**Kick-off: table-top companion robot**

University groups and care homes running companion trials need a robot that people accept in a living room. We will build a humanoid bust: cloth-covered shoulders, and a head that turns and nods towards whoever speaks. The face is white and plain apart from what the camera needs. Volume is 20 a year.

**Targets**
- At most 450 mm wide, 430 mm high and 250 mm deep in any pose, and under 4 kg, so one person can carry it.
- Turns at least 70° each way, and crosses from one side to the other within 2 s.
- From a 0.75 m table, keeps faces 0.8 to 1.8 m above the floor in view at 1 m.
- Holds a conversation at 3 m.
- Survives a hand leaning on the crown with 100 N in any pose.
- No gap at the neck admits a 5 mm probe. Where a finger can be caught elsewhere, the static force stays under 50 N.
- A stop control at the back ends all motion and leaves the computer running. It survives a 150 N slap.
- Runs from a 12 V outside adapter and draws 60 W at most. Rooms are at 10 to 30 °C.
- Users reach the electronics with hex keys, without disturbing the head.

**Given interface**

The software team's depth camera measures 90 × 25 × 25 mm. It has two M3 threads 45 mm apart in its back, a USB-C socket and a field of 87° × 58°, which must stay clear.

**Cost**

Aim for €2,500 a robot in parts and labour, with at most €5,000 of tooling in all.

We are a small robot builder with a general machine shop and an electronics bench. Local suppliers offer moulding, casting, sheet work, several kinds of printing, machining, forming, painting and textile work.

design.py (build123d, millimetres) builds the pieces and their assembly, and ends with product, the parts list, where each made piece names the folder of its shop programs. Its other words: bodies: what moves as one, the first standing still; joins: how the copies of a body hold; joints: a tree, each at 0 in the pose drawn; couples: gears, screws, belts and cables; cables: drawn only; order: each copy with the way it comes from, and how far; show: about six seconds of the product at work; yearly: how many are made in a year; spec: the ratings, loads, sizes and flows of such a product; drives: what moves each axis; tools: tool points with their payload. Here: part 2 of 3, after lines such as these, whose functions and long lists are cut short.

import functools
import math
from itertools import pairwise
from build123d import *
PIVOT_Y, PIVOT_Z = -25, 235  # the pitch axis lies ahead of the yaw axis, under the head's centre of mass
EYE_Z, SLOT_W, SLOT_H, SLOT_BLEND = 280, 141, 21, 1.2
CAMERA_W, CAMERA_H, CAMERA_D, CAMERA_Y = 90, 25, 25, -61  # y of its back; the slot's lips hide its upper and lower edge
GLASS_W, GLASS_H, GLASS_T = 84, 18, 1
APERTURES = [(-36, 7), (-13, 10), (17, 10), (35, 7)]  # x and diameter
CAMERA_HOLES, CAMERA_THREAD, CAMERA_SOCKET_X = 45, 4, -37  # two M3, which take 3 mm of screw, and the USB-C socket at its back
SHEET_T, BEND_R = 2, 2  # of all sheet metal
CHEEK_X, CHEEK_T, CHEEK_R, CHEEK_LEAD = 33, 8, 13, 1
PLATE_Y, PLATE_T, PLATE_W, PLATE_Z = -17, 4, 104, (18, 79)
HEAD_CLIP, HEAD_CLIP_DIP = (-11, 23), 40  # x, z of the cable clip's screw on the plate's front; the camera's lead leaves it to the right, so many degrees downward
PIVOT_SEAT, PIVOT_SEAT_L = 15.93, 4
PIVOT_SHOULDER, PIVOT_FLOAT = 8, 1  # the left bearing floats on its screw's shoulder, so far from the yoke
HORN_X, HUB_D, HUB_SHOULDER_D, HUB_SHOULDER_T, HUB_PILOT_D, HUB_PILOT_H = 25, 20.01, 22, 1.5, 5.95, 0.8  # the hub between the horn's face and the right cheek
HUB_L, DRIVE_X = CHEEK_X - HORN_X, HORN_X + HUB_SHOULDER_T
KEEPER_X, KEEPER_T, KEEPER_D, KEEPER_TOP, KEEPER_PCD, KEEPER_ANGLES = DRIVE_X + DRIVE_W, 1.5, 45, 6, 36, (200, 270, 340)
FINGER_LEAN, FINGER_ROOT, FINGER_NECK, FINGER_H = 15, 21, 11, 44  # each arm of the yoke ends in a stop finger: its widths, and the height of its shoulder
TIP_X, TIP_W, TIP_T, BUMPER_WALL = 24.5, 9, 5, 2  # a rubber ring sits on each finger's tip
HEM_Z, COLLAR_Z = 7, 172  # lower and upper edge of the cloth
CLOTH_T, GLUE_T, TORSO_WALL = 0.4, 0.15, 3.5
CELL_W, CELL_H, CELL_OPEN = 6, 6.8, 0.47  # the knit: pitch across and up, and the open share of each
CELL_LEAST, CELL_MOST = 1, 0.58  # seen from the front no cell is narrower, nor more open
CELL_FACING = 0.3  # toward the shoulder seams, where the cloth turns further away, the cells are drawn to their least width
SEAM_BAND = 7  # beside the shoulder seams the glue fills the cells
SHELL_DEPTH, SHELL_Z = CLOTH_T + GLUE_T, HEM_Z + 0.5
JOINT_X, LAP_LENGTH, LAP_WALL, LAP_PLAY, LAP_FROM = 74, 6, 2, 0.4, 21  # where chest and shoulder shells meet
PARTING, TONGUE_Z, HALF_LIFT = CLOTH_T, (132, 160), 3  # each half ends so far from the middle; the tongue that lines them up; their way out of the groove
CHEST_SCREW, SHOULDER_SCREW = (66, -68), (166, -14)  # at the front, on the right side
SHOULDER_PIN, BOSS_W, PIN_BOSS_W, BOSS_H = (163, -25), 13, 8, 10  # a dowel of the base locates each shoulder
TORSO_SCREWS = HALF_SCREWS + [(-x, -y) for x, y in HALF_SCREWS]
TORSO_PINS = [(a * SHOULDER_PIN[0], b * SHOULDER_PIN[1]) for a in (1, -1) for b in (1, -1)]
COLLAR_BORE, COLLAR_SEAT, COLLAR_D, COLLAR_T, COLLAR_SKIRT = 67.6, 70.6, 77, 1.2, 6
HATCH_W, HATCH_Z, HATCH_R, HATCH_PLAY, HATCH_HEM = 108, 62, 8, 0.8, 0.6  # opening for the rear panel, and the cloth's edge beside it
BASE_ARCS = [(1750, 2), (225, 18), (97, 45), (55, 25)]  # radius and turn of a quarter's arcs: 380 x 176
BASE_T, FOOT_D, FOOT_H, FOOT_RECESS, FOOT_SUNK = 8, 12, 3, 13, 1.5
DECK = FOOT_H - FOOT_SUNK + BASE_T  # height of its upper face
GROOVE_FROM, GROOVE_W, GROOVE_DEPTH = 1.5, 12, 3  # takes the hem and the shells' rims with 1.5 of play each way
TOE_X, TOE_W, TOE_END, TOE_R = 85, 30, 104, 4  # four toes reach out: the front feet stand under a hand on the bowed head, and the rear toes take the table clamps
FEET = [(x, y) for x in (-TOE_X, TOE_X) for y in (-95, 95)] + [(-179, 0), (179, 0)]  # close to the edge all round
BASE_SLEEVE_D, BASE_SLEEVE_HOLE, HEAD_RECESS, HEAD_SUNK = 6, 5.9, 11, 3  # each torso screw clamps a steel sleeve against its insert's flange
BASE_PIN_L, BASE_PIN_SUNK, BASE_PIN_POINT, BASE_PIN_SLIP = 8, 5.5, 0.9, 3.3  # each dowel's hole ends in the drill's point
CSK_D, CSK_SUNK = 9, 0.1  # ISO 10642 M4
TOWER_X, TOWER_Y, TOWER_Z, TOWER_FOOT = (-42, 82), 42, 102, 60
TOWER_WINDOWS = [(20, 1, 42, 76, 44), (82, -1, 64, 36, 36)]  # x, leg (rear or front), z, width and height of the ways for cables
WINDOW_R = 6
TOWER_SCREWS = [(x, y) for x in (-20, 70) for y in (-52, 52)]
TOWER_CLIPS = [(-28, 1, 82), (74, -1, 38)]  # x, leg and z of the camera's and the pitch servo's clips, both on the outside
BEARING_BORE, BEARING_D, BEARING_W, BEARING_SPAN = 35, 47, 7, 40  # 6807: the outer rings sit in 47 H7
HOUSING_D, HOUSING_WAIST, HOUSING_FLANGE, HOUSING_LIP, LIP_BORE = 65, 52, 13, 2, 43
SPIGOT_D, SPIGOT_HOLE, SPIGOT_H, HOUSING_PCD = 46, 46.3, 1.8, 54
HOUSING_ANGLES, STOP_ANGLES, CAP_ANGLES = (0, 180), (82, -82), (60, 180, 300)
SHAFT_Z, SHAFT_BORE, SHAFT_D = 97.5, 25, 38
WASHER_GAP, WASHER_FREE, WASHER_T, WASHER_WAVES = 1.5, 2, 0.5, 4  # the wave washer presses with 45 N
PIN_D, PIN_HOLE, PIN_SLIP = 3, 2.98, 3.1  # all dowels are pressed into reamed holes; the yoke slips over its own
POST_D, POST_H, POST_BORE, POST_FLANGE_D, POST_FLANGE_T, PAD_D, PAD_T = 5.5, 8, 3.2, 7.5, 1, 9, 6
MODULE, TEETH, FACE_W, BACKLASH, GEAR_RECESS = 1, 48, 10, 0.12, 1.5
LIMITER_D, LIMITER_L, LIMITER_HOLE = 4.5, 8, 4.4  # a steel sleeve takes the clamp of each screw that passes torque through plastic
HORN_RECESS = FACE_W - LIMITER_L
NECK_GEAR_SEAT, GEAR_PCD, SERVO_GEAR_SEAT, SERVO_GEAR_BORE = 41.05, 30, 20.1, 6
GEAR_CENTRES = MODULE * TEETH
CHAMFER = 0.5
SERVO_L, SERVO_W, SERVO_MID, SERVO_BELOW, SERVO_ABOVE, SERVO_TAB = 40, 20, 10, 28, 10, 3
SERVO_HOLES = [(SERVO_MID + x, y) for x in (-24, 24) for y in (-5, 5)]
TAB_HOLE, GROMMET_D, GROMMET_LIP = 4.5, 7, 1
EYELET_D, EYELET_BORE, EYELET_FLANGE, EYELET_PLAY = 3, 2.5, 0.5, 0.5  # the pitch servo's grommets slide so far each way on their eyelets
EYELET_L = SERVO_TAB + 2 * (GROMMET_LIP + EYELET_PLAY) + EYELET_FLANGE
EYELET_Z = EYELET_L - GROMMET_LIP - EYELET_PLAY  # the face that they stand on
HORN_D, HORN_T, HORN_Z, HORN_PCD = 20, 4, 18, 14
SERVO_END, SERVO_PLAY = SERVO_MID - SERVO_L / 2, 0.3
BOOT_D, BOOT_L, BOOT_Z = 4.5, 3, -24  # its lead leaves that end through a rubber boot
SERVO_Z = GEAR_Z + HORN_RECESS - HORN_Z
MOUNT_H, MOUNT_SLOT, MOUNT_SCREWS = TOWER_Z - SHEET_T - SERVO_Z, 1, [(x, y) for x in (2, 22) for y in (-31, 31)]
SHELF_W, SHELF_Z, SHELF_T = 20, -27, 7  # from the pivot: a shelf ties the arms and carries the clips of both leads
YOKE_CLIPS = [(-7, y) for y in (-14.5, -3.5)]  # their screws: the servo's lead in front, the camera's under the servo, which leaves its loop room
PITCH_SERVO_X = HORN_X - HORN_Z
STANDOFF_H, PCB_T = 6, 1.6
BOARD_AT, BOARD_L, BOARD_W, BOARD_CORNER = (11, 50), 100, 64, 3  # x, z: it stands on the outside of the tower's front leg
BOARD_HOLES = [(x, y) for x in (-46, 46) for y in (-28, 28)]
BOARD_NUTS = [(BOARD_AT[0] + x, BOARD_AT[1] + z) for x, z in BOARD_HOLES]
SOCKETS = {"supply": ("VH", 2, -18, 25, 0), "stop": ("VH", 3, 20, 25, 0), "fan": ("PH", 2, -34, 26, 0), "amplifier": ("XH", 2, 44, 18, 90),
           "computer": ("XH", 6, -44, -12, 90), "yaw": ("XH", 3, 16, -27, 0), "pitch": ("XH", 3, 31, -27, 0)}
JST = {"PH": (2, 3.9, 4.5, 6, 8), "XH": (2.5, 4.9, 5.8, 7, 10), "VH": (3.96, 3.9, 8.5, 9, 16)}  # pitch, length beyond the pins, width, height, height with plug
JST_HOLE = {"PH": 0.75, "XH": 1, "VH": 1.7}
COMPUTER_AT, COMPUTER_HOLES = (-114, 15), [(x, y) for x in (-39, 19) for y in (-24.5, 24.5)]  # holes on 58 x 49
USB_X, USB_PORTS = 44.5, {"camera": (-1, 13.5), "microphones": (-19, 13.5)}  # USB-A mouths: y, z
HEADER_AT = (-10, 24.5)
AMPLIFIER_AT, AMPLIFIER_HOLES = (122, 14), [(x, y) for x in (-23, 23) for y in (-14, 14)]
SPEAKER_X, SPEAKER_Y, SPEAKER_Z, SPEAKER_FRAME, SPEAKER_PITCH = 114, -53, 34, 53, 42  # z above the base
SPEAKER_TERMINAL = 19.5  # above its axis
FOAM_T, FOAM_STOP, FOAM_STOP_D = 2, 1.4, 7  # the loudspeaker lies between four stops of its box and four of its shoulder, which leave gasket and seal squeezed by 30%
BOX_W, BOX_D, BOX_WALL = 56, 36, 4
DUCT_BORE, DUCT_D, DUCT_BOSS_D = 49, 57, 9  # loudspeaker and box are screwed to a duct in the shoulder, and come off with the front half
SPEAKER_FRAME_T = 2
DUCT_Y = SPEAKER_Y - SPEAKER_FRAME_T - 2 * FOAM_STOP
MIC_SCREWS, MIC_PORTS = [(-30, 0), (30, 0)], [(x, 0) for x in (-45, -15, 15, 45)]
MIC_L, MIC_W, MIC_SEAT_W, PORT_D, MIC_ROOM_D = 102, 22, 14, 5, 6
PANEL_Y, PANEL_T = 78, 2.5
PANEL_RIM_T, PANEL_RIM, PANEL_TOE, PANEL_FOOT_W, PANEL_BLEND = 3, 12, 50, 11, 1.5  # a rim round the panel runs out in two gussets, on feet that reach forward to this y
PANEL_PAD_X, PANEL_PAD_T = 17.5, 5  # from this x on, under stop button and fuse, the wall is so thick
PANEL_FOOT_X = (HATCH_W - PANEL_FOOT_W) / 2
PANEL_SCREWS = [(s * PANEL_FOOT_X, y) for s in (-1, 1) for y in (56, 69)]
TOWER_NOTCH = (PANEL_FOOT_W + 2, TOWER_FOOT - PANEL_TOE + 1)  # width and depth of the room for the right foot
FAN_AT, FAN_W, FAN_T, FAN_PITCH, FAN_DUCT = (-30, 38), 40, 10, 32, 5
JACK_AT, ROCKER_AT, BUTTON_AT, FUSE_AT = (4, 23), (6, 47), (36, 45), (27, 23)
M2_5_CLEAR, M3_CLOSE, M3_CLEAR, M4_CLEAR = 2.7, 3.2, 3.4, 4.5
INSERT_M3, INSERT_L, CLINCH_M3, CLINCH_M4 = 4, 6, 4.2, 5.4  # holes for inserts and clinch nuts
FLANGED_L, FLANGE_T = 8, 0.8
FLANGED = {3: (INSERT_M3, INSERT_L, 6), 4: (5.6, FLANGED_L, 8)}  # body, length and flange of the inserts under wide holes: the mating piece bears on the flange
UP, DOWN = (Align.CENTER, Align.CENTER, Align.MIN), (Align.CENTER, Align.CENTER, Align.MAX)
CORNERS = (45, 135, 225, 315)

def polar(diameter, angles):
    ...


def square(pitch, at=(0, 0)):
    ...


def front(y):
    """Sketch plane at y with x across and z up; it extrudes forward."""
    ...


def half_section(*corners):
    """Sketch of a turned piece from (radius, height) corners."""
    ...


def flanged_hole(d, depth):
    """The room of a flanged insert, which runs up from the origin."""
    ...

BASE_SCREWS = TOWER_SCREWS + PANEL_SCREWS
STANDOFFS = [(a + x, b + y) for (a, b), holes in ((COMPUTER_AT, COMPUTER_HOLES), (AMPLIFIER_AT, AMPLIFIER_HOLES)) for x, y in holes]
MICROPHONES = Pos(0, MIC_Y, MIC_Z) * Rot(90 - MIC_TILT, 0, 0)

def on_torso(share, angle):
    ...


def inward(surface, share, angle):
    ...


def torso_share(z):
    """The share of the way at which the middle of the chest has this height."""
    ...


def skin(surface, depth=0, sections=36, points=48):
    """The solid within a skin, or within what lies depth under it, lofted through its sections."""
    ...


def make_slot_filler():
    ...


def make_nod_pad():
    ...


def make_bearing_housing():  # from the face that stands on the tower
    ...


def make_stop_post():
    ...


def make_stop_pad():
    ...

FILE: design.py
def gear_outline():
    """Involute teeth of 20 degrees; one points along +x."""
    pitch = MODULE * TEETH / 2
    base, root, tip = pitch * math.cos(math.radians(20)), pitch - 1.25 * MODULE, pitch + MODULE

    def involute(r):
        return math.tan(math.acos(base / r)) - math.acos(base / r)

    def flank(r, tooth, side):
        half = (math.pi * MODULE / 2 - BACKLASH) / (2 * pitch) + involute(pitch) - involute(r)
        return polar(2 * r, [360 * tooth / TEETH + side * math.degrees(half)])[0]
    edges = []
    for k in range(TEETH):
        edges += [Edge.make_three_point_arc(*(flank(r, k, -1) for r in (root, pitch, tip))), Edge.make_line(flank(tip, k, -1), flank(tip, k, 1)),
                  Edge.make_three_point_arc(*(flank(r, k, 1) for r in (tip, pitch, root))), Edge.make_line(flank(root, k, 1), flank(root, k + 1, -1))]
    return Face(Wire(edges))


def gear(bore, seat, recess, pcd, hole):
    """A spur gear with a centring recess in its upper face and four screw holes."""
    with BuildPart() as wheel:
        extrude(gear_outline(), amount=FACE_W, dir=(0, 0, 1))
        revolve(half_section((0, 0), (bore / 2 + CHAMFER, 0), (bore / 2, CHAMFER), (bore / 2, FACE_W - recess), (seat / 2, FACE_W - recess), (seat / 2, FACE_W - 0.3),
                             (seat / 2 + 0.3, FACE_W), (0, FACE_W)), Axis.Z, mode=Mode.SUBTRACT)
        with Locations(polar(pcd, CORNERS)):
            Cylinder(hole / 2, FACE_W - recess, align=UP, mode=Mode.SUBTRACT)
    return wheel.part


def make_neck_gear():  # of metal, since its screws also hold the retaining ring
    return gear(SHAFT_BORE, NECK_GEAR_SEAT, GEAR_RECESS, GEAR_PCD, M2_5_CLEAR)


def make_servo_gear():
    return gear(SERVO_GEAR_BORE, SERVO_GEAR_SEAT, HORN_RECESS, HORN_PCD, LIMITER_HOLE)


def make_servo_mount():  # hangs under the tower, from the servo's origin
    floor, (x0, y), x1 = INSERT_L + 1, MOUNT_SCREWS[1], MOUNT_SCREWS[-1][0]
    with BuildPart() as mount:
        with BuildSketch(Plane.XY.offset(SERVO_TAB)):  # the servo comes from below, horn first, so its lead never passes the window
            with Locations((SERVO_MID, 0)):
                RectangleRounded(58, 30, 3)
            with Locations(((x0 + x1) / 2, 0)):
                RectangleRounded(x1 - x0 + 10, 2 * y + 8, 3)
            with Locations((SERVO_MID, 0)):
                Rectangle(SERVO_L + 2 * SERVO_PLAY, SERVO_W + 2 * SERVO_PLAY, mode=Mode.SUBTRACT)
        extrude(amount=floor)
        with Locations([(*p, SERVO_TAB) for p in SERVO_HOLES]):
            add(flanged_hole(3, floor), mode=Mode.SUBTRACT)
        chamfer(mount.faces().sort_by(Axis.Z)[0].inner_wires().sort_by(SortBy.LENGTH)[-1].edges(), SERVO_PLAY)
        with BuildSketch(Plane.XY.offset(SERVO_TAB)):
            with Locations(((x0 + x1) / 2, y), ((x0 + x1) / 2, -y)):
                RectangleRounded(x1 - x0 + 10, 8, 3)
        extrude(amount=MOUNT_H - SERVO_TAB)
        with Locations([(*p, MOUNT_H) for p in MOUNT_SCREWS]):
            Cylinder(INSERT_M3 / 2, INSERT_L + 2, align=DOWN, mode=Mode.SUBTRACT)
    return mount.part


def make_tower():  # from the base's upper face
    top, t = TOWER_Z - DECK, SHEET_T

    def in_leg(across, leg, up):
        return front(leg * (TOWER_Y - t / 2)) * Pos(across, up - DECK)
    with BuildPart() as tower:
        with BuildSketch(Plane.YZ.offset(TOWER_X[0])) as hat:
            Polygon((0, top - t), (TOWER_Y - t, top - t), (TOWER_Y - t, 0), (TOWER_FOOT, 0), (TOWER_FOOT, t), (TOWER_Y, t), (TOWER_Y, top), (0, top), align=None)
            for corners, radius in ((((TOWER_Y - t, 0), (TOWER_Y, top)), BEND_R + t), (((TOWER_Y, t), (TOWER_Y - t, top - t)), BEND_R)):
                fillet([v for v in hat.vertices() if any(math.dist((v.X, v.Y), c) < 0.01 for c in corners)], radius)
            mirror(about=Plane.YZ)
        extrude(amount=TOWER_X[1] - TOWER_X[0])
        for x, leg, z, width, height in TOWER_WINDOWS:
            with BuildSketch(in_leg(x, leg, z)):
                RectangleRounded(width, height, WINDOW_R)
            extrude(amount=t, both=True, mode=Mode.SUBTRACT)
        with BuildSketch(Plane.XY.offset(top)):
            Circle(SPIGOT_HOLE / 2)
            with Locations(polar(HOUSING_PCD, HOUSING_ANGLES + STOP_ANGLES)):
                Circle(M3_CLEAR / 2)
            with Locations([(GEAR_CENTRES + a, b) for a, b in MOUNT_SCREWS]):  # slots set the gears' play
                SlotCenterToCenter(MOUNT_SLOT, M3_CLEAR)
        extrude(amount=-t, mode=Mode.SUBTRACT)
        with BuildSketch():  # room for the rear panel's foot
            with Locations((PANEL_FOOT_X, TOWER_FOOT)):
                RectangleRounded(TOWER_NOTCH[0], 2 * TOWER_NOTCH[1], 1)
        extrude(amount=t, mode=Mode.SUBTRACT)
        with Locations(TOWER_SCREWS):
            Cylinder(CLINCH_M4 / 2, t, align=UP, mode=Mode.SUBTRACT)
        with Locations([in_leg(x, -1, z) for x, z in BOARD_NUTS] + [in_leg(*clip) for clip in TOWER_CLIPS]):  # M2.5 and M3 clinch nuts take the same hole
            Cylinder(CLINCH_M3 / 2, t, mode=Mode.SUBTRACT)
    return tower.part


# ================================================================ base, torso and cloth
def base_arcs(inset=0):
    """The base's outline, or a line inset from it, as (start, middle, end, radius), anticlockwise from the front."""
    turns = [sum(turn for _, turn in BASE_ARCS[:k]) for k in range(len(BASE_ARCS) + 1)]
    depth = sum((r - inset) * (math.cos(math.radians(a)) - math.cos(math.radians(b))) for (r, _), (a, b) in zip(BASE_ARCS, pairwise(turns)))
    arcs, start, heading = [], Vector(0, -depth), 0
    for radius, turn in 2 * (BASE_ARCS + BASE_ARCS[::-1]):
        spoke = Vector(0, inset - radius)
        centre = start - spoke.rotate(Axis.Z, heading)
        arcs.append((start, centre + spoke.rotate(Axis.Z, heading + turn / 2), centre + spoke.rotate(Axis.Z, heading + turn), radius - inset))
        start, heading = arcs[-1][2], heading + turn
    return arcs


def base_outline(inset=0):
    return Face(Wire([Edge.make_three_point_arc(*arc[:3]) for arc in base_arcs(inset)]))


def make_base_plate():  # from the middle of its underside
    with BuildPart() as base:
        extrude(base_outline(), amount=BASE_T, dir=(0, 0, 1))
        with BuildSketch():  # each bar ends in a toe at the front and one at the back
            with Locations((-TOE_X, 0), (TOE_X, 0)):
                Rectangle(TOE_W, 2 * TOE_END)
        extrude(amount=BASE_T)
        fillet([e for e in base.edges().filter_by(Axis.Z) if abs(abs(abs(e.center().X) - TOE_X) - TOE_W / 2) < 0.01], TOE_R)
        with BuildSketch(Plane.XY.offset(BASE_T)):
            add(base_outline(GROOVE_FROM))
            add(base_outline(GROOVE_FROM + GROOVE_W), mode=Mode.SUBTRACT)
        extrude(amount=-GROOVE_DEPTH, mode=Mode.SUBTRACT)
        with Locations(Plane.XY.rotated((180, 0, 0))):
            with Locations([(x, -y) for x, y in BASE_SCREWS]):
                CounterSinkHole(M4_CLEAR / 2, CSK_D / 2 + CSK_SUNK, counter_sink_angle=90)
            with Locations([(x, -y) for x, y in TORSO_SCREWS]):
                CounterBoreHole(BASE_SLEEVE_HOLE / 2, HEAD_RECESS / 2, HEAD_SUNK)
        with Locations([(x, y, BASE_T) for x, y in TORSO_PINS]):
            Cylinder(PIN_HOLE / 2, BASE_PIN_SUNK, align=DOWN, mode=Mode.SUBTRACT)
            with Locations((0, 0, -BASE_PIN_SUNK)):
                Cone(0, PIN_HOLE / 2, BASE_PIN_POINT, align=DOWN, mode=Mode.SUBTRACT)
        with Locations(STANDOFFS):  # M2.5
            Hole(1.25)
        with Locations(FEET):
            Cylinder(FOOT_RECESS / 2, FOOT_SUNK, align=UP, mode=Mode.SUBTRACT)
    return base.part


def hatch(more):
    """Outline of the rear panel's opening, larger by more; it is open at the bottom."""
    with BuildSketch(front(TOWER_FOOT - 5)) as outline:
        RectangleRounded(HATCH_W + 2 * more, 2 * (HATCH_Z + more), HATCH_R + more)
    return outline.sketch


def slab(x0, x1, y1=-PARTING, z0=SHELL_Z, y0=-125, z1=COLLAR_Z):
    """A block of the torso's room; its front half, unless said otherwise."""
    return Solid.make_box(x1 - x0, y1 - y0, z1 - z0, Plane((x0, y0, z0)))


def screw_boss(place, outward, width=BOSS_W):
    with BuildPart() as boss:
        with BuildSketch(Plane.XY.offset(DECK)):
            with Locations(place):
                SlotCenterPoint(outward, (0, 0), width)
        extrude(amount=BOSS_H)
    return boss.part


def chest_half(opening, tongue, seat=None):
    """The middle of a half of the torso, lying at the front; the shoulder shells are bonded onto its two laps."""
    lap_depth, (low, high) = SHELL_DEPTH + TORSO_WALL + LAP_PLAY, TONGUE_Z
    with BuildPart() as laps:
        add(slab(JOINT_X - 1, JOINT_X + LAP_LENGTH, -PARTING - 1, LAP_FROM + 1))
        if tongue:
            add(slab(20, JOINT_X - 2 * LAP_LENGTH, LAP_LENGTH, low, -PARTING - 1, high))
        add(skin(on_torso, lap_depth), mode=Mode.INTERSECT)
    with BuildPart() as inside:
        add(slab(JOINT_X - LAP_LENGTH, JOINT_X + LAP_LENGTH + 1, 1, LAP_FROM))  # the wall is thicker where a lap starts
        if tongue:
            add(slab(19, JOINT_X - 2 * LAP_LENGTH + 1, LAP_LENGTH + 1, low - 1, -LAP_LENGTH, high + 1))
        add(skin(on_torso, lap_depth + LAP_WALL), mode=Mode.SUBTRACT)
        add(screw_boss(CHEST_SCREW, (0, -15)))
        if seat:
            add(seat)
        with Locations((0, 0, COLLAR_Z - COLLAR_SKIRT)):  # stock for the collar's seat
            Cylinder(COLLAR_D / 2 + 5, 20, align=UP)
    with BuildPart() as shell:
        add(skin(on_torso, SHELL_DEPTH))
        add(slab(0, JOINT_X), mode=Mode.INTERSECT)
        add(laps.part)
        add(skin(on_torso, SHELL_DEPTH + TORSO_WALL) - inside.part, mode=Mode.SUBTRACT)
        with BuildPart(mode=Mode.SUBTRACT):
            add(opening)
            with Locations((0, 0, COLLAR_Z)):
                Cylinder(COLLAR_SEAT / 2, COLLAR_SKIRT + 1, align=DOWN)
            with Locations((*CHEST_SCREW, DECK)):
                add(flanged_hole(4, BOSS_H))
        mirror(about=Plane.YZ)
    return shell.part


def make_chest_shell():  # its two tongues reach into the back shell
    board = MICROPHONES * Pos(0, 0, PCB_T)
    with BuildPart() as seat:  # the array is screwed down on two stops, and its gasket seals each microphone to a port of its own
        with BuildSketch(board * Pos(0, 0, FOAM_STOP)):
            RectangleRounded(MIC_L + 1, MIC_SEAT_W + 1, 2)
        extrude(amount=12)
        with Locations([board * Pos(p) for p in MIC_SCREWS]):
            Cylinder(FOAM_STOP_D / 2, FOAM_STOP, align=UP)
    with BuildPart() as ports:
        with Locations([board * Pos(p) for p in MIC_PORTS]):
            Cylinder(PORT_D / 2, 20, align=UP)
        with Locations([board * Pos(p) for p in MIC_SCREWS]):
            Cylinder(INSERT_M3 / 2, INSERT_L + 1, align=UP)
    return chest_half(ports.part, tongue=True, seat=seat.part)


def make_back_shell():  # it lifts off over the rear panel
    with BuildPart() as opening:
        extrude(hatch(HATCH_PLAY), amount=160)
    return chest_half(opening.part, tongue=False)


@functools.cache
def make_right_shoulder():  # one in each half: its slots let sound out at the front and air in at the back
    middle = (SPEAKER_X, DECK + SPEAKER_Z)
    stops = [front(DUCT_Y + FOAM_STOP) * Pos(p) for p in square(SPEAKER_PITCH, middle)]
    with BuildPart() as inside:
        with BuildSketch(front(DUCT_Y)):  # the duct, with the bosses that carry loudspeaker and box
            with Locations(middle):
                Circle(DUCT_D / 2)
                Circle(DUCT_BORE / 2, mode=Mode.SUBTRACT)
            with Locations(square(SPEAKER_PITCH, middle)):
                Circle(DUCT_BOSS_D / 2)
        extrude(amount=35)
        with Locations(stops):
            Cylinder(FOAM_STOP_D / 2, FOAM_STOP, align=UP)
        add([screw_boss(SHOULDER_SCREW, (15, 0)), screw_boss(SHOULDER_PIN, (15, 3), PIN_BOSS_W)])
    with BuildPart() as shell:
        add(skin(on_torso, SHELL_DEPTH))
        add(slab(JOINT_X, 250), mode=Mode.INTERSECT)
        add(skin(on_torso, SHELL_DEPTH + TORSO_WALL) - inside.part, mode=Mode.SUBTRACT)
        with BuildSketch(Plane.XZ):
            for step, width in ((-2, 24), (-1, 42), (0, 46), (1, 42), (2, 24)):
                with Locations((SPEAKER_X, DECK + SPEAKER_Z + 9 * step)):
                    SlotOverall(width, 6)
        extrude(amount=100, mode=Mode.SUBTRACT)
        with BuildPart(mode=Mode.SUBTRACT):
            with Locations(stops):
                Cylinder(INSERT_M3 / 2, INSERT_L + 2, align=UP)
            with Locations((*SHOULDER_SCREW, DECK)):
                add(flanged_hole(4, BOSS_H))
            with Locations((*SHOULDER_PIN, DECK)):
                Cylinder(BASE_PIN_SLIP / 2, BOSS_H, align=UP)
                Cone(BASE_PIN_SLIP / 2 + CHAMFER, BASE_PIN_SLIP / 2, CHAMFER, align=UP)
    return shell.part


def make_left_shoulder():
    right = make_right_shoulder()
    with BuildPart() as shell:
        mirror(right, about=Plane.YZ)
    return shell.part


def make_collar_half():  # covers the cloth's upper edge, from the shells' top
    bore, seat, out = COLLAR_BORE / 2, COLLAR_SEAT / 2 - 0.1, COLLAR_D / 2
    with BuildPart() as collar:
        revolve(half_section((bore, -COLLAR_SKIRT), (seat - 0.5, -COLLAR_SKIRT), (seat, 0.5 - COLLAR_SKIRT), (seat, 0), (out, 0), (out, COLLAR_T), (bore, COLLAR_T)), Axis.Z)
        fillet(collar.edges().filter_by(GeomType.CIRCLE).group_by(Axis.Z)[-1].sort_by(SortBy.RADIUS)[-1], 0.8)
        split(bisect_by=front(-PARTING))
    return collar.part


@functools.cache
def knots():
    """The knit draped over the right half of the chest: its threads keep their length, so the cells shear over shoulder and neck.
    Each knot is its place outside, its place inside, and how squarely the cloth faces forward there."""
    def settle(place, *wants):
        share, angle = place
        for _ in range(4):
            p = on_torso(share, angle)
            up, across = (on_torso(share + 1e-4, angle) - p) / 1e-4, (on_torso(share, angle + 0.01) - p) / 0.01
            (a, b, e), (c, d, f) = (want(p, up, across) for want in wants)
            share, angle = share + (e * d - f * b) / (a * d - b * c), angle + (f * a - e * c) / (a * d - b * c)
        return share, angle

    def thread(knot, length):
        q = on_torso(*knot)
        return lambda p, up, across: ((p - q).normalized().dot(up), (p - q).normalized().dot(across), length - (p - q).length)
    net, i = {(0, 0): (torso_share(40), 0)}, 0
    while net[i, 0][1] < 122:
        for way in (1, -1):
            j = way
            while -0.1 < (last := net[i, j - way])[0] < 1.12 and last[1] < 125 and (i == 0 or (i - 1, j) in net):
                if i == 0:
                    net[i, j] = settle((last[0] + way * 0.005, 0), thread(last, CELL_H / 2), lambda *_: (0, 1, 0))
                else:
                    guess = [a + b - c for a, b, c in zip(net[i - 1, j], last, net[i - 1, j - way])]
                    net[i, j] = settle(guess, thread(net[i - 1, j], CELL_W / 2), thread(last, CELL_H / 2))
                j += way
        net[i + 1, 0] = settle((net[i, 0][0], net[i, 0][1] + 1), thread(net[i, 0], CELL_W / 2), lambda *_: (1, 0, 0))
        i += 1
    found = {}
    for (i, j), place in net.items():
        if (i + j) % 2 == 0:
            p, n = on_torso(*place), inward(on_torso, *place)
            straight = min(max(n.Y / CELL_FACING, 0), 1) ** 2  # the cells run straight back
            q = p + (n * (1 - straight) + Vector(0, straight / max(n.Y, 0.01), 0)) * CLOTH_T
            found[i, j] = (p.X * (i > 0), p.Y, p.Z, q.X * (i > 0), q.Y, q.Z, n.Y)
    return found


def between(a, b, share):
    return tuple(u + (v - u) * share for u, v in zip(a, b))


def knit(low=HEM_Z, high=COLLAR_Z, closer=0, narrow=True, facing=None):
    """Half a cloth panel between two heights, out to its seam or as far as it faces forward so squarely, as lists of knots:
    its patches, the edges of its cells (each closer by so much, with or without the narrow ones) and its rim."""
    net, patches, cells, rim = knots(), [], [], []
    bounds = ((6, facing, 1) if facing else (1, 0, -1), (2, low, 1), (2, high, -1))
    for (i, j), bottom in net.items():
        top, sides = net.get((i, j + 2)), [net[k] for k in ((i - 1, j + 1), (i + 1, j + 1)) if k in net]
        if not top or not sides:
            continue
        middle = between(bottom, top, 0.5)
        clear = min(abs((p[0] - middle[0]) * (s[2] - middle[2]) - (p[2] - middle[2]) * (s[0] - middle[0])) / math.dist(p[0:3:2], s[0:3:2]) for p in (bottom, top) for s in sides)
        corners = (bottom, top, *sides)
        whole = all(p[1] < -SEAM_BAND and HEM_Z + 0.2 < p[2] < COLLAR_Z - 0.2 for p in corners)
        wide = 2 * clear * CELL_MOST > CELL_LEAST and all(p[6] > CELL_FACING for p in corners)
        if not wide:
            clear = min((Vector(p[:3]) - middle[:3]).cross(Vector(s[:3]) - middle[:3]).length / math.dist(p[:3], s[:3]) for p in (bottom, top) for s in sides)
        share = max(CELL_OPEN, CELL_LEAST / 2 / clear) - closer / clear if wide else min(CELL_OPEN, CELL_LEAST / 2 / clear)
        for side in sides:
            patch = [bottom, side, top]
            if whole and (wide or narrow):
                cell = [between(middle, p, share) for p in patch[::-1]]
                patches.append(patch + cell)
                cells += pairwise(cell)
                continue
            for axis, at, way in bounds:
                kept = []
                for p, q in pairwise(patch + patch[:1]):
                    a, b = way * (p[axis] - at), way * (q[axis] - at)
                    kept += [p] * (a >= 0)
                    if a * b < 0:
                        kept.append(tuple(at if k in (axis, axis + 3) else v for k, v in enumerate(between(p, q, a / (a - b)))))
                patch = kept
            patches += [[patch[0], p, q] for p, q in pairwise(patch[1:])]
            rim += [(p, q) for p, q in pairwise(patch + patch[:1]) if any(p[axis] == q[axis] == at for axis, at, _ in bounds)]
    return patches, cells, rim


def both_halves(outlines):
    """Flat faces from the outlines of the right half, and their mirror images."""
    faces = [Face(Wire.make_polygon(outline)) for outline in outlines]
    return faces + Compound(faces).mirror(Plane.YZ).faces()


@functools.cache
def make_front_cover():
    patches, cells, rim = knit()
    outside, inside = [[p[:3] for p in patch] for patch in patches], [[p[3:6] for p in patch] for patch in patches]
    walls = [[p[:3], q[:3], q[3:6], p[3:6]] for p, q in rim]
    for p, q in cells:
        wall, flat = [p[:3], q[:3], q[3:6], p[3:6]], all(k[0:3:2] == k[3:6:2] for k in (p, q))
        walls += [wall] if flat else [wall[:3], wall[2:] + wall[:1]]
    return Solid(Shell(both_halves(outside + inside + walls)))


def hatch_cutter():
    """The rear panel's opening in a cloth panel that lies as the front one does."""
    with BuildPart() as cutter:
        extrude(hatch(HATCH_PLAY + HATCH_HEM), amount=160)
    return cutter.part


def make_rear_cover():
    return make_front_cover() - hatch_cutter()

# ================================================================ carriers of the electrics
def make_rear_panel():  # a well for fan, jack, fuse and switches, flush with the cloth; it stays wired on the base when the back is off
    with BuildPart() as brace:  # rim, gussets and feet lead a blow on the stop button into the base
        with BuildSketch(Plane.YZ):
            Polygon((PANEL_TOE, DECK), (PANEL_Y, DECK), (PANEL_Y, HATCH_Z), (PANEL_Y - PANEL_RIM, HATCH_Z), (PANEL_TOE, DECK + FLANGED_L + PANEL_BLEND), align=None)
        extrude(amount=HATCH_W, both=True)
        extrude(hatch(0).moved(Pos(0, -20, 0)), amount=-70, mode=Mode.INTERSECT)
        with BuildSketch(front(PANEL_Y)):
            RectangleRounded(HATCH_W - 2 * PANEL_RIM_T, 2 * (HATCH_Z - PANEL_RIM_T), 2)
            with Locations([(s * PANEL_FOOT_X, DECK) for s in (-1, 1)]):
                Rectangle(PANEL_FOOT_W, 2 * FLANGED_L, mode=Mode.SUBTRACT)
        extrude(amount=PANEL_Y - PANEL_TOE, mode=Mode.SUBTRACT)
        with Locations((PANEL_PAD_X, PANEL_Y, DECK)):
            Box(HATCH_W / 2 - PANEL_RIM_T - PANEL_PAD_X, PANEL_PAD_T - PANEL_T, HATCH_Z - PANEL_RIM_T - DECK, align=(Align.MIN, Align.MAX, Align.MIN))
        pad = brace.faces().filter_by(Plane.XZ).sort_by(Axis.Y)[-2]
        fillet(pad.edges().filter_by(lambda e: e.center().X > PANEL_PAD_X + 1 and e.center().Z > DECK + 1), PANEL_BLEND)
    with BuildPart() as panel:
        extrude(hatch(0), amount=-50)
        with Locations((0, PANEL_Y, DECK)):
            Box(150, 30, 100, align=(Align.CENTER, Align.MIN, Align.MIN), mode=Mode.INTERSECT)
        add(skin(on_torso), mode=Mode.INTERSECT)
        with BuildSketch(front(PANEL_Y + PANEL_T)):
            with Locations((0, (DECK + HATCH_Z) / 2)):
                RectangleRounded(HATCH_W - 4, HATCH_Z - DECK - 4, HATCH_R - 2)
        extrude(amount=-20, mode=Mode.SUBTRACT)
        with BuildSketch(front(PANEL_Y)):  # duct for the fan
            with Locations(FAN_AT):
                RectangleRounded(FAN_W, FAN_W, 4)
                Circle(FAN_W / 2 - 1.5, mode=Mode.SUBTRACT)
        extrude(amount=FAN_DUCT)
        with Locations([front(PANEL_Y - FAN_DUCT) * Pos(p) for p in square(FAN_PITCH, FAN_AT)]):
            Cylinder(INSERT_M3 / 2, INSERT_L + 0.5, align=DOWN, mode=Mode.SUBTRACT)
        add(brace.part)
        with Locations([(x, y, DECK) for x, y in PANEL_SCREWS]):
            add(flanged_hole(4, FLANGED_L), mode=Mode.SUBTRACT)
        with BuildSketch(front(PANEL_Y + PANEL_T)):
            for step, width in ((-3, 16), (-2, 28), (-1, 34), (0, 36), (1, 34), (2, 28), (3, 16)):
                with Locations((FAN_AT[0], FAN_AT[1] + 4.8 * step)):
                    SlotOverall(width, 3.2)
            with Locations(JACK_AT):
                Circle(4.15)
            with Locations(BUTTON_AT):
                Circle(8.15)
            with Locations(FUSE_AT):
                Circle(6.15)
            with Locations(ROCKER_AT):
                Rectangle(19.2, 12.9)
        extrude(amount=PANEL_PAD_T, mode=Mode.SUBTRACT)
    return panel.part


def make_speaker_box():  # from the middle of its open front
    holes = square(SPEAKER_PITCH)
    with BuildPart() as box:
        with BuildSketch(Plane.XZ):
            RectangleRounded(BOX_W, BOX_W, 2)
        extrude(amount=-BOX_D)
        with BuildSketch(Plane.XZ):
            Rectangle(BOX_W - 2 * BOX_WALL, BOX_W - 2 * BOX_WALL)
            with Locations(holes):
                Circle(5.5, mode=Mode.SUBTRACT)
        extrude(amount=3 - BOX_D, mode=Mode.SUBTRACT)
        with Locations([front(-FOAM_STOP) * Pos(p) for p in holes]):
            Cylinder(FOAM_STOP_D / 2, FOAM_STOP, align=DOWN)
            Hole(M3_CLEAR / 2)
        with Locations(Plane.XZ * Pos(0, SPEAKER_TERMINAL)):  # way for the lead, stopped with silicone once it is through
            Cylinder(1.75, BOX_D, align=DOWN, mode=Mode.SUBTRACT)
    return box.part


def make_speaker_gasket():
    with BuildPart() as gasket:
        with BuildSketch():
            RectangleRounded(BOX_W, BOX_W, 2)
            Circle(23.5, mode=Mode.SUBTRACT)
            with Locations(square(SPEAKER_PITCH)):
                Circle(FOAM_STOP_D / 2 + 0.2, mode=Mode.SUBTRACT)
        extrude(amount=FOAM_T)
    return gasket.part


def make_duct_seal():
    with BuildPart() as seal:
        with BuildSketch():
            RectangleRounded(DUCT_D, DUCT_D, 4)
            Circle(DUCT_BORE / 2, mode=Mode.SUBTRACT)
            with Locations(square(SPEAKER_PITCH)):
                Circle(FOAM_STOP_D / 2 + 0.2, mode=Mode.SUBTRACT)
        extrude(amount=FOAM_T)
    return seal.part


def make_microphone_gasket():
    with BuildPart() as gasket:
        with BuildSketch():
            RectangleRounded(MIC_L, MIC_SEAT_W, 2)
            with Locations(MIC_PORTS):
                Circle(MIC_ROOM_D / 2, mode=Mode.SUBTRACT)
            with Locations(MIC_SCREWS):
                Circle(FOAM_STOP_D / 2 + 0.2, mode=Mode.SUBTRACT)
        extrude(amount=FOAM_T)
    return gasket.part


def make_power_board():
    with BuildPart() as board:
        with BuildSketch():
            RectangleRounded(BOARD_L, BOARD_W, BOARD_CORNER)
            with Locations(BOARD_HOLES):
                Circle(M2_5_CLEAR / 2, mode=Mode.SUBTRACT)
            for series, ways, x, y, turn in SOCKETS.values():
                with Locations(Pos(x, y) * Rot(0, 0, turn)), GridLocations(JST[series][0], 1, ways, 1):
                    Circle(JST_HOLE[series] / 2, mode=Mode.SUBTRACT)
        extrude(amount=PCB_T)
    return board.part


# ================================================================ bought parts
@functools.cache
def screw(standard, d, length):
    """ISO 4762 cap, ISO 7380 button or ISO 10642 countersunk screw."""
    head, high, key = {("cap", 2): (3.8, 2, 1.5), ("cap", 2.5): (4.5, 2.5, 2), ("cap", 3): (5.5, 3, 2.5), ("button", 3): (5.7, 1.65, 2), ("sunk", 4): (8.96, 0, 2.5)}[standard, d]
    r, tip = head / 2, [(0, -length), (0.4 * d, -length), (d / 2, 0.1 * d - length)]
    top = {"cap": [(d / 2, 0), (r, 0), (r, high - 0.25), (r - 0.25, high)], "button": [(d / 2, 0), (r, 0), (r, 0.25), (r - 0.6, 1.05), (1.3, high)],
           "sunk": [(d / 2, d / 2 - r), (r, 0)]}[standard]
    with BuildPart() as part:
        revolve(half_section(*tip, *top, (0, high)), Axis.Z)
        with BuildSketch(Plane.XY.offset(high)):
            RegularPolygon(key / 2, 6, major_radius=False)
        extrude(amount=-0.55 * (high or 3), mode=Mode.SUBTRACT)
    return part.part


@functools.cache
def flanged_screw(d, length):  # ISO 7380-2
    flange, thick, high, key = {3: (6.9, 0.6, 1.65, 2), 4: (9.4, 0.8, 2.2, 2.5)}[d]
    with BuildPart() as part:
        revolve(half_section((0, -length), (0.4 * d, -length), (d / 2, 0.1 * d - length), (d / 2, 0), (flange / 2, 0), (flange / 2, thick), (0.9 * d, thick),
                             (0.7 * d, 2 * thick), (0.45 * d, high), (0, high)), Axis.Z)
        with BuildSketch(Plane.XY.offset(high)):
            RegularPolygon(key / 2, 6, major_radius=False)
        extrude(amount=-0.35 * d, mode=Mode.SUBTRACT)
    return part.part


def make_limiter(d=LIMITER_D, bore=M3_CLOSE, length=LIMITER_L):
    with BuildPart() as limiter:
        Cylinder(d / 2, length, align=UP)
        chamfer(limiter.edges().filter_by(GeomType.CIRCLE), 0.1)
        Hole(bore / 2)
    return limiter.part


@functools.cache
def insert(d, length=INSERT_L):
    with BuildPart() as part:
        Cylinder((d + 1) / 2, length, align=DOWN)
        Hole(d / 2)
    return part.part


@functools.cache
def flanged_insert(d):
    with BuildPart() as part:
        add(flanged_hole(d, FLANGED[d][1]))
        Hole(d / 2)
    return part.part


def make_grommet():  # from the underside of the servo's tab
    with BuildPart() as grommet:
        Cylinder(TAB_HOLE / 2, SERVO_TAB, align=UP)
        with Locations((0, 0, -GROMMET_LIP), (0, 0, SERVO_TAB)):
            Cylinder(GROMMET_D / 2, GROMMET_LIP, align=UP)
        Hole(EYELET_D / 2)
    return grommet.part


def make_eyelet():  # from its flange
    with BuildPart() as eyelet:
        Cylinder(EYELET_D / 2, EYELET_L, align=UP)
        Cylinder(EYELET_D / 2 + 1, EYELET_FLANGE, align=UP)
        Hole(EYELET_BORE / 2)
    return eyelet.part


@functools.cache
def clinch_nut(d):
    body, high, shank = {2.5: (6.3, 1.5, CLINCH_M3), 3: (6.3, 1.5, CLINCH_M3), 4: (7.9, 2, CLINCH_M4)}[d]
    with BuildPart() as nut:
        Cylinder(body / 2, high, align=UP)
        Cylinder(shank / 2, 0.9, align=DOWN)
        Hole(d / 2)
    return nut.part


@functools.cache
def dowel(length):
    with BuildPart() as pin:
        Cylinder(PIN_D / 2, length, align=UP)
        chamfer(pin.edges().filter_by(GeomType.CIRCLE), 0.3)
    return pin.part


@functools.cache
def nut(d, across, high):
    with BuildPart() as part:
        with BuildSketch():
            RegularPolygon(across / 2, 6, major_radius=False)
            Circle(d / 2, mode=Mode.SUBTRACT)
        extrude(amount=high)
    return part.part


@functools.cache
def inner_ring(bore, outside, width):
    with BuildPart() as ring:
        revolve(half_section((bore / 2, 0.3), (bore / 2 + 0.3, 0), (outside / 2, 0), (outside / 2, width), (bore / 2 + 0.3, width), (bore / 2, width - 0.3)), Axis.Z)
    return ring.part


@functools.cache
def outer_ring(inside, land, outside, width):
    """With its balls and seals, which lie 0.3 under the faces."""
    a, b, c = inside / 2 + 0.05, land / 2, outside / 2
    with BuildPart() as ring:
        revolve(half_section((a, 0.3), (b, 0.3), (b, 0), (c - 0.3, 0), (c, 0.3), (c, width - 0.3), (c - 0.3, width), (b, width), (b, width - 0.3), (a, width - 0.3)), Axis.Z)
    return ring.part


def make_flanged_ring():
    with BuildPart() as ring:
        add(outer_ring(8.5, 13, 16, 5))
        revolve(half_section((7, PIVOT_SEAT_L), (9, PIVOT_SEAT_L), (9, 5), (7, 5)), Axis.Z)
    return ring.part


def make_wave_washer():
    rise, low = (WASHER_FREE - WASHER_T) / 2, (WASHER_GAP - WASHER_FREE) / 2
    edges = [Edge.make_spline([(*polar(d, [a])[0], low + rise * (1 + math.cos(math.radians(WASHER_WAVES * a)))) for a in range(0, 360, 15)], periodic=True) for d in (35.8, 39)]
    with BuildPart() as washer:
        add(Solid.extrude(Face.make_surface_from_curves(*edges), (0, 0, WASHER_T)))
    return washer.part


def make_shoulder_screw():  # shoulder 5 x 8, thread M4
    tip = -PIVOT_SHOULDER - INSERT_L
    with BuildPart() as part:
        revolve(half_section((0, tip), (1.6, tip), (2, tip + 0.4), (2, -PIVOT_SHOULDER), (2.49, -PIVOT_SHOULDER), (2.49, 0), (4, 0), (4, 3.2), (3.7, 3.5), (0, 3.5)), Axis.Z)
        with BuildSketch(Plane.XY.offset(3.5)):
            RegularPolygon(1.5, 6, major_radius=False)
        extrude(amount=-2, mode=Mode.SUBTRACT)
    return part.part


def make_standoff():  # M2.5, male and female
    with BuildPart() as post:
        with BuildSketch():
            RegularPolygon(2.5, 6, major_radius=False)
        extrude(amount=STANDOFF_H)
        Cylinder(1.25, 6, align=DOWN)
        with Locations((0, 0, STANDOFF_H)):
            Hole(1.25, 5.2)
    return post.part


def make_foot():
    with BuildPart() as foot:
        Cone(FOOT_D / 2 - 0.95, FOOT_D / 2, FOOT_H, align=DOWN)
    return foot.part


CLIP_LOOP, CLIP_T = (-8, 3), 2  # where a clip holds its cable, beside and above its screw's hole; its two tabs together


def make_cable_clip():
    with BuildPart() as clip:
        with BuildSketch(Plane.XZ):
            with Locations((CLIP_LOOP[0], 0)):
                Rectangle(12.5, CLIP_T, align=Align.MIN)
            with Locations(CLIP_LOOP):
                Circle(2.95)
                Circle(1.75, mode=Mode.SUBTRACT)
        extrude(amount=4.5, both=True)
        Hole(M3_CLEAR / 2)
    return clip.part


def make_servo_case():
    with BuildPart() as case:
        with Locations((SERVO_MID, 0, -SERVO_BELOW)):
            Box(SERVO_L, SERVO_W, SERVO_BELOW + SERVO_ABOVE, align=UP)
        fillet(case.edges().filter_by(Axis.Z), 1.5)
        with BuildSketch():
            with Locations((SERVO_MID, 0)):
                RectangleRounded(54, SERVO_W - 1.5, 1.5)
            with Locations(SERVO_HOLES):
                Circle(TAB_HOLE / 2, mode=Mode.SUBTRACT)
        extrude(amount=SERVO_TAB)
        with Locations((0, 0, SERVO_ABOVE)):
            Cylinder(7, 2, align=UP)
        with Locations((0, 0, SERVO_ABOVE + 2)):
            Hole(3.03, 10)
        with Locations(Plane.YZ.offset(SERVO_END) * Pos(0, BOOT_Z)):
            Cylinder(BOOT_D / 2, BOOT_L, align=DOWN)
    return case.part


def make_servo_output():  # 25-tooth spline with its round metal horn
    under = HORN_Z - HORN_T
    with BuildPart() as output:
        revolve(half_section((0, 2.1), (3, 2.1), (3, SERVO_ABOVE + 2.1), (4.5, SERVO_ABOVE + 2.1), (4.5, under), (HORN_D / 2, under), (HORN_D / 2, HORN_Z - 0.3),
                             (HORN_D / 2 - 0.3, HORN_Z), (3, HORN_Z), (3, HORN_Z - 1), (0, HORN_Z - 1)), Axis.Z)
        with Locations([(*p, HORN_Z) for p in polar(HORN_PCD, CORNERS)]):
            Cylinder(1.5, HORN_T, align=DOWN, mode=Mode.SUBTRACT)
    return output.part


def make_camera_case():  # from the middle of its back, looking along +z
    with BuildPart() as case:
        with BuildSketch():
            SlotOverall(CAMERA_W, CAMERA_H)
        extrude(amount=CAMERA_D)
        fillet(case.edges().group_by(Axis.Z)[-1], 1)
        with BuildSketch(Plane.XY.offset(CAMERA_D)):
            SlotOverall(GLASS_W, GLASS_H)
        extrude(amount=-GLASS_T, mode=Mode.SUBTRACT)
        with GridLocations(CAMERA_HOLES, 1, 2, 1):
            Cylinder(1.5, CAMERA_THREAD, align=UP, mode=Mode.SUBTRACT)
        with BuildSketch():
            with Locations((CAMERA_SOCKET_X, 0)):
                SlotOverall(8.3, 2.5)
        extrude(amount=6.5, mode=Mode.SUBTRACT)
    return case.part


def make_camera_glass():
    with BuildPart() as glass:
        with BuildSketch():
            SlotOverall(GLASS_W, GLASS_H)
            for x, d in APERTURES:
                with Locations((x, 0)):
                    Circle(d / 2, mode=Mode.SUBTRACT)
        extrude(amount=GLASS_T)
    return glass.part


@functools.cache
def lens(d):
    with BuildPart() as part:
        Cylinder(d / 2, GLASS_T - 0.2, align=UP)
        with Locations((0, 0, GLASS_T - 0.2)):
            Cone(d / 5, d / 4, 0.4, align=DOWN, mode=Mode.SUBTRACT)
    return part.part


USB_PLUG_L, PLUG_GRIP = 22, 0.03  # the contacts' springs hold each plug


def make_angled_plug():  # USB-C; its lead leaves along +x
    with BuildPart() as plug:
        with BuildSketch(Plane.XY.offset(-6.5)):
            SlotOverall(8.3 + PLUG_GRIP, 2.5 + PLUG_GRIP)
        extrude(amount=6.5)
        with BuildSketch():
            SlotOverall(12, 6)
        extrude(amount=10)
        with Locations(Plane.YZ * Pos(0, 7.2)):
            Cylinder(2.6, 10, align=UP)
    return plug.part


@functools.cache
def usb_plug(wide, thick, deep):
    with BuildPart() as plug:
        with BuildSketch():
            RectangleRounded(wide + 3, thick + 3, 2)
        extrude(amount=USB_PLUG_L - 6)
        Cylinder(2.6, USB_PLUG_L, align=UP)
        Box(wide + PLUG_GRIP, thick + PLUG_GRIP, deep, align=DOWN)
    return plug.part


def jst_length(series, ways):
    return (ways - 1) * JST[series][0] + JST[series][1]


@functools.cache
def jst_plug(series, ways, grip=PLUG_GRIP):
    _, _, wide, _, top = JST[series]
    with BuildPart() as plug:
        with Locations((0, 0, 2)):
            Box(jst_length(series, ways) - 1.6 + grip, wide - 1.6 + grip, top - 2, align=UP)
            with Locations((0, -wide / 2 + 0.5, 0)):  # the key
                Box(1.5, 1, top - 2, align=UP)
    return plug.part


@functools.cache
def jst_socket(series, ways):
    _, _, wide, high, _ = JST[series]
    plug = jst_plug(series, ways, 0)
    with BuildPart() as socket:
        Box(jst_length(series, ways), wide, high, align=UP)
        add(plug, mode=Mode.SUBTRACT)
    return socket.part


def make_computer():
    with BuildPart() as computer:
        with BuildSketch():
            RectangleRounded(85, 56, 3)
            with Locations(COMPUTER_HOLES):
                Circle(M2_5_CLEAR / 2, mode=Mode.SUBTRACT)
        extrude(amount=PCB_T)
        for x, y, *size in [(-13, 4, 15, 15, 2.4), (3, 4, 10, 14, 1), (USB_X - 10.5, 17.75, 21, 16, 13.5), (*HEADER_AT, 50.8, 5, 8.5),
                            (-31, -24.5, 9, 7, 3.2), (-16.5, -24.5, 7, 7, 3), (-3, -24.5, 7, 7, 3)]:  # chips, network, header and small sockets
            with Locations((x, y, PCB_T)):
                Box(*size, align=UP)
        for y, z in USB_PORTS.values():
            with Locations((USB_X - 8.5, y, PCB_T)):
                Box(17, 14, 15.5, align=UP)
            with Locations((USB_X - 5.5, y, z), (USB_X - 5.5, y, z - 8.2)):
                Box(11, 12, 4.5, mode=Mode.SUBTRACT)
    return computer.part


def make_heat_sink():
    with BuildPart() as sink:
        Box(25, 25, 2, align=UP)
        with GridLocations(3.95, 1, 7, 1):
            Box(1.3, 25, 12, align=UP)
    return sink.part


def make_header_plug():  # 2 x 20, keyed by a blanked way
    with BuildPart() as plug:
        Box(52, 6.6, 12, align=UP)
        Box(50.8 - PLUG_GRIP, 5 - PLUG_GRIP, 6, align=UP, mode=Mode.SUBTRACT)
    return plug.part


AMPLIFIER_TERMINALS = {"supply": (-21, 4), "sound": (-21, -6), "left": (-6, -13), "right": (8, -13)}


def make_amplifier():
    with BuildPart() as module:
        with BuildSketch():
            RectangleRounded(54, 36, 2)
            with Locations(AMPLIFIER_HOLES):
                Circle(M2_5_CLEAR / 2, mode=Mode.SUBTRACT)
        extrude(amount=PCB_T)
        with Locations((0, 0, PCB_T)):
            with Locations(*AMPLIFIER_TERMINALS.values()):  # keyed sockets with their plugs
                Box(8, 7, 10, align=UP)
            with Locations((-3, 6)):
                with GridLocations(3, 1, 5, 1):
                    Box(1.4, 14, 8, align=UP)
            with Locations((12, 9), (12, 0), (20, 0)):
                Cylinder(3.2, 8, align=UP)
    return module.part


MIC_SOCKET = (-15, MIC_W / 2, -1.7)


def make_microphone_array():  # four microphones in a row, facing +z
    with BuildPart() as array:
        with BuildSketch():
            RectangleRounded(MIC_L, MIC_W, 2)
            with Locations(MIC_SCREWS):
                Circle(M3_CLEAR / 2, mode=Mode.SUBTRACT)
        extrude(amount=PCB_T)
        with Locations([(*p, PCB_T) for p in MIC_PORTS]):
            Box(4, 3, 1.1, align=UP)
        with Locations(MIC_SOCKET):
            Box(9.4, 7.5, 3.4, align=(Align.CENTER, Align.MAX, Align.CENTER))
            Box(8.3, 6.5, 2.5, align=(Align.CENTER, Align.MAX, Align.CENTER), mode=Mode.SUBTRACT)
    return array.part


def make_loudspeaker():  # from the back of its frame, facing +z
    with BuildPart() as speaker:
        with BuildSketch():
            RectangleRounded(SPEAKER_FRAME, SPEAKER_FRAME, 4)
            with Locations(square(SPEAKER_PITCH)):
                Circle(M3_CLEAR / 2, mode=Mode.SUBTRACT)
        extrude(amount=SPEAKER_FRAME_T)
        revolve(half_section((0, 0), (22.5, 0), (22.5, -2), (14, -12), (16, -12), (16, -23), (0, -23)), Axis.Z)
        revolve(half_section((0, 2), (20, 2), (7, -5), (4, -3), (0, -2.3)), Axis.Z, mode=Mode.SUBTRACT)
        with Locations((0, 0, 1.5)):
            Torus(22, 1.8)
        with Locations((0, SPEAKER_TERMINAL, -6)):
            Box(12, 4, 6)
    return speaker.part


def make_fan():
    with BuildPart() as fan:
        with BuildSketch():
            RectangleRounded(FAN_W, FAN_W, 3)
            Circle(FAN_W / 2 - 1, mode=Mode.SUBTRACT)
            with Locations(square(FAN_PITCH)):
                Circle(M3_CLEAR / 2, mode=Mode.SUBTRACT)
            Circle(9)
        extrude(amount=FAN_T)
        with Locations((0, 0, FAN_T)):  # struts
            Box(FAN_W - 1, 2, 1.2, align=DOWN)
            Box(2, FAN_W - 1, 1.2, align=DOWN)
        with Locations([Rot(0, 0, 360 * k / 7) * Pos(13, 0, 4.4) * Rot(40, 0, 0) for k in range(7)]):  # blades
            Box(10, 8, 0.8)
    return fan.part


def make_jack():
    with BuildPart() as jack:
        revolve(half_section((0, -13), (3.25, -13), (3.25, -8), (4, -8), (4, 0), (5, 0), (5, 2), (2.8, 2), (2.8, -7), (1, -7), (1, 1), (0, 1)), Axis.Z)
    return jack.part


def make_rocker_switch():
    with BuildPart() as switch:
        Box(21, 15, 2, align=UP)
        Box(19, 12.7, 11, align=DOWN)
        with GridLocations(7, 1, 2, 1):
            Box(0.8, 4.8, 17.1, align=DOWN)
        with BuildSketch(Plane.XZ):
            Polygon((-8, 2), (8, 2), (8, 5), (-8, 2.5), align=None)
        extrude(amount=5, both=True)
    return switch.part


BUTTON_DEPTH, HOLDER_DEPTH = 22, 28


def make_stop_button():  # M16 x 1; its mushroom stands 12 proud of the back, for a palm to strike
    with BuildPart() as button:
        revolve(half_section((0, -17), (7, -17), (7, -12), (8, -12), (8, 0), (9.5, 0), (9.5, 6), (6, 6), (6, 13), (12, 13), (12, 18.5), (10, 20.3), (5, 21), (0, 21)), Axis.Z)
        with GridLocations(7, 1, 2, 1):
            Box(0.6, 2.8, BUTTON_DEPTH, align=DOWN)
    return button.part


def make_fuse_holder():  # M12 x 1, for a 5 x 20 fuse, which comes out with its cap
    with BuildPart() as holder:
        revolve(half_section((0, -23), (5, -23), (5, -10), (6, -10), (6, 0), (7.5, 0), (7.5, 2), (5.5, 2), (5.5, 7), (0, 7)), Axis.Z)
        with GridLocations(6, 1, 2, 1):
            Box(0.6, 2.8, HOLDER_DEPTH, align=DOWN)
        with Locations((0, 0, 7)):
            Box(8, 1.2, 1.5, align=DOWN, mode=Mode.SUBTRACT)
    return holder.part


# ================================================================ where everything stands
def at(x, y, z, way="+Z"):
    """The place of a part whose own z points that way."""
    return Pos(x, y, z) * Rot(*{"+Z": (0, 0, 0), "-Z": (180, 0, 0), "-Y": (90, 0, 0), "+Y": (-90, 0, 0), "+X": (0, 90, 0), "-X": (0, -90, 0)}[way])


def on(place, points, z=0, way="+Z"):
    """Places at points of another part's own plane z."""
    return [place * at(x, y, z, way) for x, y in points]


FLOOR = Location()
PIVOT = at(0, PIVOT_Y, PIVOT_Z)
YAW_SERVO = at(GEAR_CENTRES, 0, SERVO_Z)
YAW_HORN = YAW_SERVO * Rot(0, 0, 180 / TEETH)  # a gap of its gear faces the neck gear's tooth
PITCH_SERVO = Plane((PITCH_SERVO_X, PIVOT_Y, PIVOT_Z), x_dir=(0, 1, 0), z_dir=(1, 0, 0)).location
CAMERA = at(0, CAMERA_Y, EYE_Z, "-Y")
PITCH_BEARING = at(-CHEEK_X, PIVOT_Y, PIVOT_Z, "-X")
HUB, DRIVE_BEARING, KEEPER = (PITCH_SERVO * Pos(0, 0, x - PITCH_SERVO_X) for x in (HORN_X, DRIVE_X, KEEPER_X))
EYELETS = on(PITCH_SERVO, SERVO_HOLES, EYELET_Z, "-Z")
FINGER_TIPS = on(PIVOT * Rot(-FINGER_LEAN, 0, 0), [(s * (TIP_X + TIP_T / 2), 0) for s in (-1, 1)], FINGER_H)
BEARINGS = [at(0, 0, TOWER_Z + HOUSING_LIP + k * BEARING_SPAN) for k in (0, 1)]
POSTS = on(FLOOR, polar(HOUSING_PCD, STOP_ANGLES), TOWER_Z - SHEET_T - POST_H)
BOXES = [at(s * SPEAKER_X, SPEAKER_Y, DECK + SPEAKER_Z) for s in (-1, 1)]
BAFFLES = [box * at(0, 0, 0, "-Y") for box in BOXES]
SPEAKERS = [baffle * Pos(0, 0, FOAM_STOP) for baffle in BAFFLES]
COMPUTER, AMPLIFIER = (at(*xy, DECK + STANDOFF_H) for xy in (COMPUTER_AT, AMPLIFIER_AT))
BOARD = at(BOARD_AT[0], -TOWER_Y - STANDOFF_H, BOARD_AT[1], "-Y")
STANDS = on(BOARD, BOARD_HOLES, -STANDOFF_H) + on(FLOOR, STANDOFFS, DECK)
SOCKET = {name: BOARD * Pos(x, y, PCB_T) * Rot(0, 0, turn) for name, (_, _, x, y, turn) in SOCKETS.items()}
USB = {name: COMPUTER * at(USB_X, y, z, "+X") * Rot(0, 0, 90) for name, (y, z) in USB_PORTS.items()}
HEADER = COMPUTER * Pos(*HEADER_AT, PCB_T + 2.5)
CAMERA_PLUG = at(CAMERA_SOCKET_X, CAMERA_Y, EYE_Z, "+Y")
MIC_PLUG = MICROPHONES * at(*MIC_SOCKET, "+Y")
CLIPS = [at(x, leg * TOWER_Y, z, "+Y" if leg > 0 else "-Y") for x, leg, z in TOWER_CLIPS]
CLIPS += [PIVOT * at(HEAD_CLIP[0], PLATE_Y - PLATE_T, HEAD_CLIP[1], "-Y") * Rot(0, 0, -90 - HEAD_CLIP_DIP)]
NECK_CLIPS = [p * Rot(0, 0, turn) for p, turn in zip(on(PIVOT, YOKE_CLIPS, SHELF_Z), (0, 180))]
HALVES = [Rot(0, 0, turn) for turn in (0, 180)]
FAN = at(FAN_AT[0], PANEL_Y - FAN_DUCT, FAN_AT[1], "-Y")
JACK, ROCKER, BUTTON, FUSE = (at(x, PANEL_Y + PANEL_T, z, "+Y") for x, z in (JACK_AT, ROCKER_AT, BUTTON_AT, FUSE_AT))
BEHIND_PANEL, BEHIND_PAD = (at(0, 0, -t, "-Z") for t in (PANEL_T, PANEL_PAD_T))

if __name__ == "__main__":
    servo_case, servo_output, filler, clip = make_servo_case(), make_servo_output(), make_slot_filler(), make_cable_clip()
    foot, standoff, post, pad, limiter = make_foot(), make_standoff(), make_stop_post(), make_stop_pad(), make_limiter()
    box, speaker_gasket, speaker, seal = make_speaker_box(), make_speaker_gasket(), make_loudspeaker(), make_duct_seal()
    right, left, collar = make_right_shoulder(), make_left_shoulder(), make_collar_half()
    grommet, eyelet, nod_pad, base_sleeve = make_grommet(), make_eyelet(), make_nod_pad(), make_limiter(BASE_SLEEVE_D, M4_CLEAR, BASE_T - HEAD_SUNK)
    assembly = Compound(children=[
        at(0, 0, DECK - BASE_T) * make_base_plate(),  # Base plate-1
        *[p * foot for p in on(FLOOR, FEET, FOOT_H)],  # Foot
        *[p * screw("sunk", 4, 14) for p in on(FLOOR, BASE_SCREWS, DECK - BASE_T + CSK_SUNK, "-Z")],  # Base screw
        *[p * base_sleeve for p in on(FLOOR, TORSO_SCREWS, DECK - BASE_T + HEAD_SUNK)],  # Base sleeve
        *[p * dowel(BASE_PIN_L) for p in on(FLOOR, TORSO_PINS, DECK - BASE_PIN_SUNK)],  # Base pin
        *[p * standoff for p in STANDS],  # Standoff
        *[p * Pos(0, 0, STANDOFF_H + PCB_T) * screw("cap", 2.5, 6) for p in STANDS],  # Board screw
        BOARD * make_power_board(),  # Power board-1
        SOCKET["supply"] * jst_socket("VH", 2),  # Power socket-1
        SOCKET["supply"] * jst_plug("VH", 2),  # Power plug-1
        SOCKET["stop"] * jst_socket("VH", 3),  # Stop socket-1
        SOCKET["stop"] * jst_plug("VH", 3),  # Stop plug-1
        SOCKET["fan"] * jst_socket("PH", 2),  # Fan socket-1
        SOCKET["fan"] * jst_plug("PH", 2),  # Fan plug-1
        SOCKET["amplifier"] * jst_socket("XH", 2),  # Two-way socket-1
        SOCKET["amplifier"] * jst_plug("XH", 2),  # Two-way plug-1
        *[SOCKET[n] * jst_socket("XH", 3) for n in ("yaw", "pitch")],  # Servo socket
        *[SOCKET[n] * jst_plug("XH", 3) for n in ("yaw", "pitch")],  # Servo plug
        SOCKET["computer"] * jst_socket("XH", 6),  # Six-way socket-1
        SOCKET["computer"] * jst_plug("XH", 6),  # Six-way plug-1
        COMPUTER * make_computer(),  # Computer-1
        COMPUTER * Pos(-13, 4, PCB_T + 2.4) * make_heat_sink(),  # Heat sink-1
        HEADER * make_header_plug(),  # Header plug-1
        *[p * usb_plug(12, 4.5, 11) for p in USB.values()],  # USB-A plug
        AMPLIFIER * make_amplifier(),  # Amplifier-1
        *[p * box for p in BOXES],  # Speaker box
        *[p * insert(3) for s in SPEAKERS for p in on(s, square(SPEAKER_PITCH), SPEAKER_FRAME_T, "-Z")],  # Speaker insert
        *[p * speaker_gasket for p in BAFFLES],  # Speaker gasket
        *[p * speaker for p in SPEAKERS],  # Loudspeaker
        *[p * screw("cap", 3, 45) for b in BAFFLES for p in on(b, square(SPEAKER_PITCH), -BOX_D, "-Z")],  # Speaker screw
        *[p * Pos(0, 0, SPEAKER_FRAME_T) * seal for p in SPEAKERS],  # Duct seal
        at(0, 0, DECK) * make_tower(),  # Tower-1
        *[p * clinch_nut(4) for p in on(FLOOR, TOWER_SCREWS, DECK + SHEET_T)],  # Clinch nut M4
        *[p * at(0, 0, -SHEET_T, "-Z") * clinch_nut(3) for p in CLIPS[:2]],  # Clinch nut M3
        *[p * at(0, 0, -SHEET_T, "-Z") * clinch_nut(2.5) for p in STANDS[:4]],  # Board nut
        *[p * clip for p in CLIPS + NECK_CLIPS],  # Cable clip
        *[p * Pos(0, 0, CLIP_T) * screw("button", 3, 6) for p in CLIPS],  # Button screw
        *[p * screw("button", 3, 6) for p in on(MICROPHONES, MIC_SCREWS, 0, "-Z")],  # Button screw
        *[p * insert(3) for p in on(MICROPHONES, MIC_SCREWS, PCB_T, "-Z")],  # Microphone insert
        MICROPHONES * Pos(0, 0, PCB_T) * make_microphone_gasket(),  # Microphone gasket-1
        MICROPHONES * make_microphone_array(),  # Microphone array-1
        MIC_PLUG * usb_plug(8.3, 2.5, 6.5),  # USB-C plug-1
        at(0, 0, TOWER_Z) * make_bearing_housing(),  # Bearing housing-1
        *[p * outer_ring(39, 43.5, BEARING_D, BEARING_W) for p in BEARINGS],  # Neck bearing outer
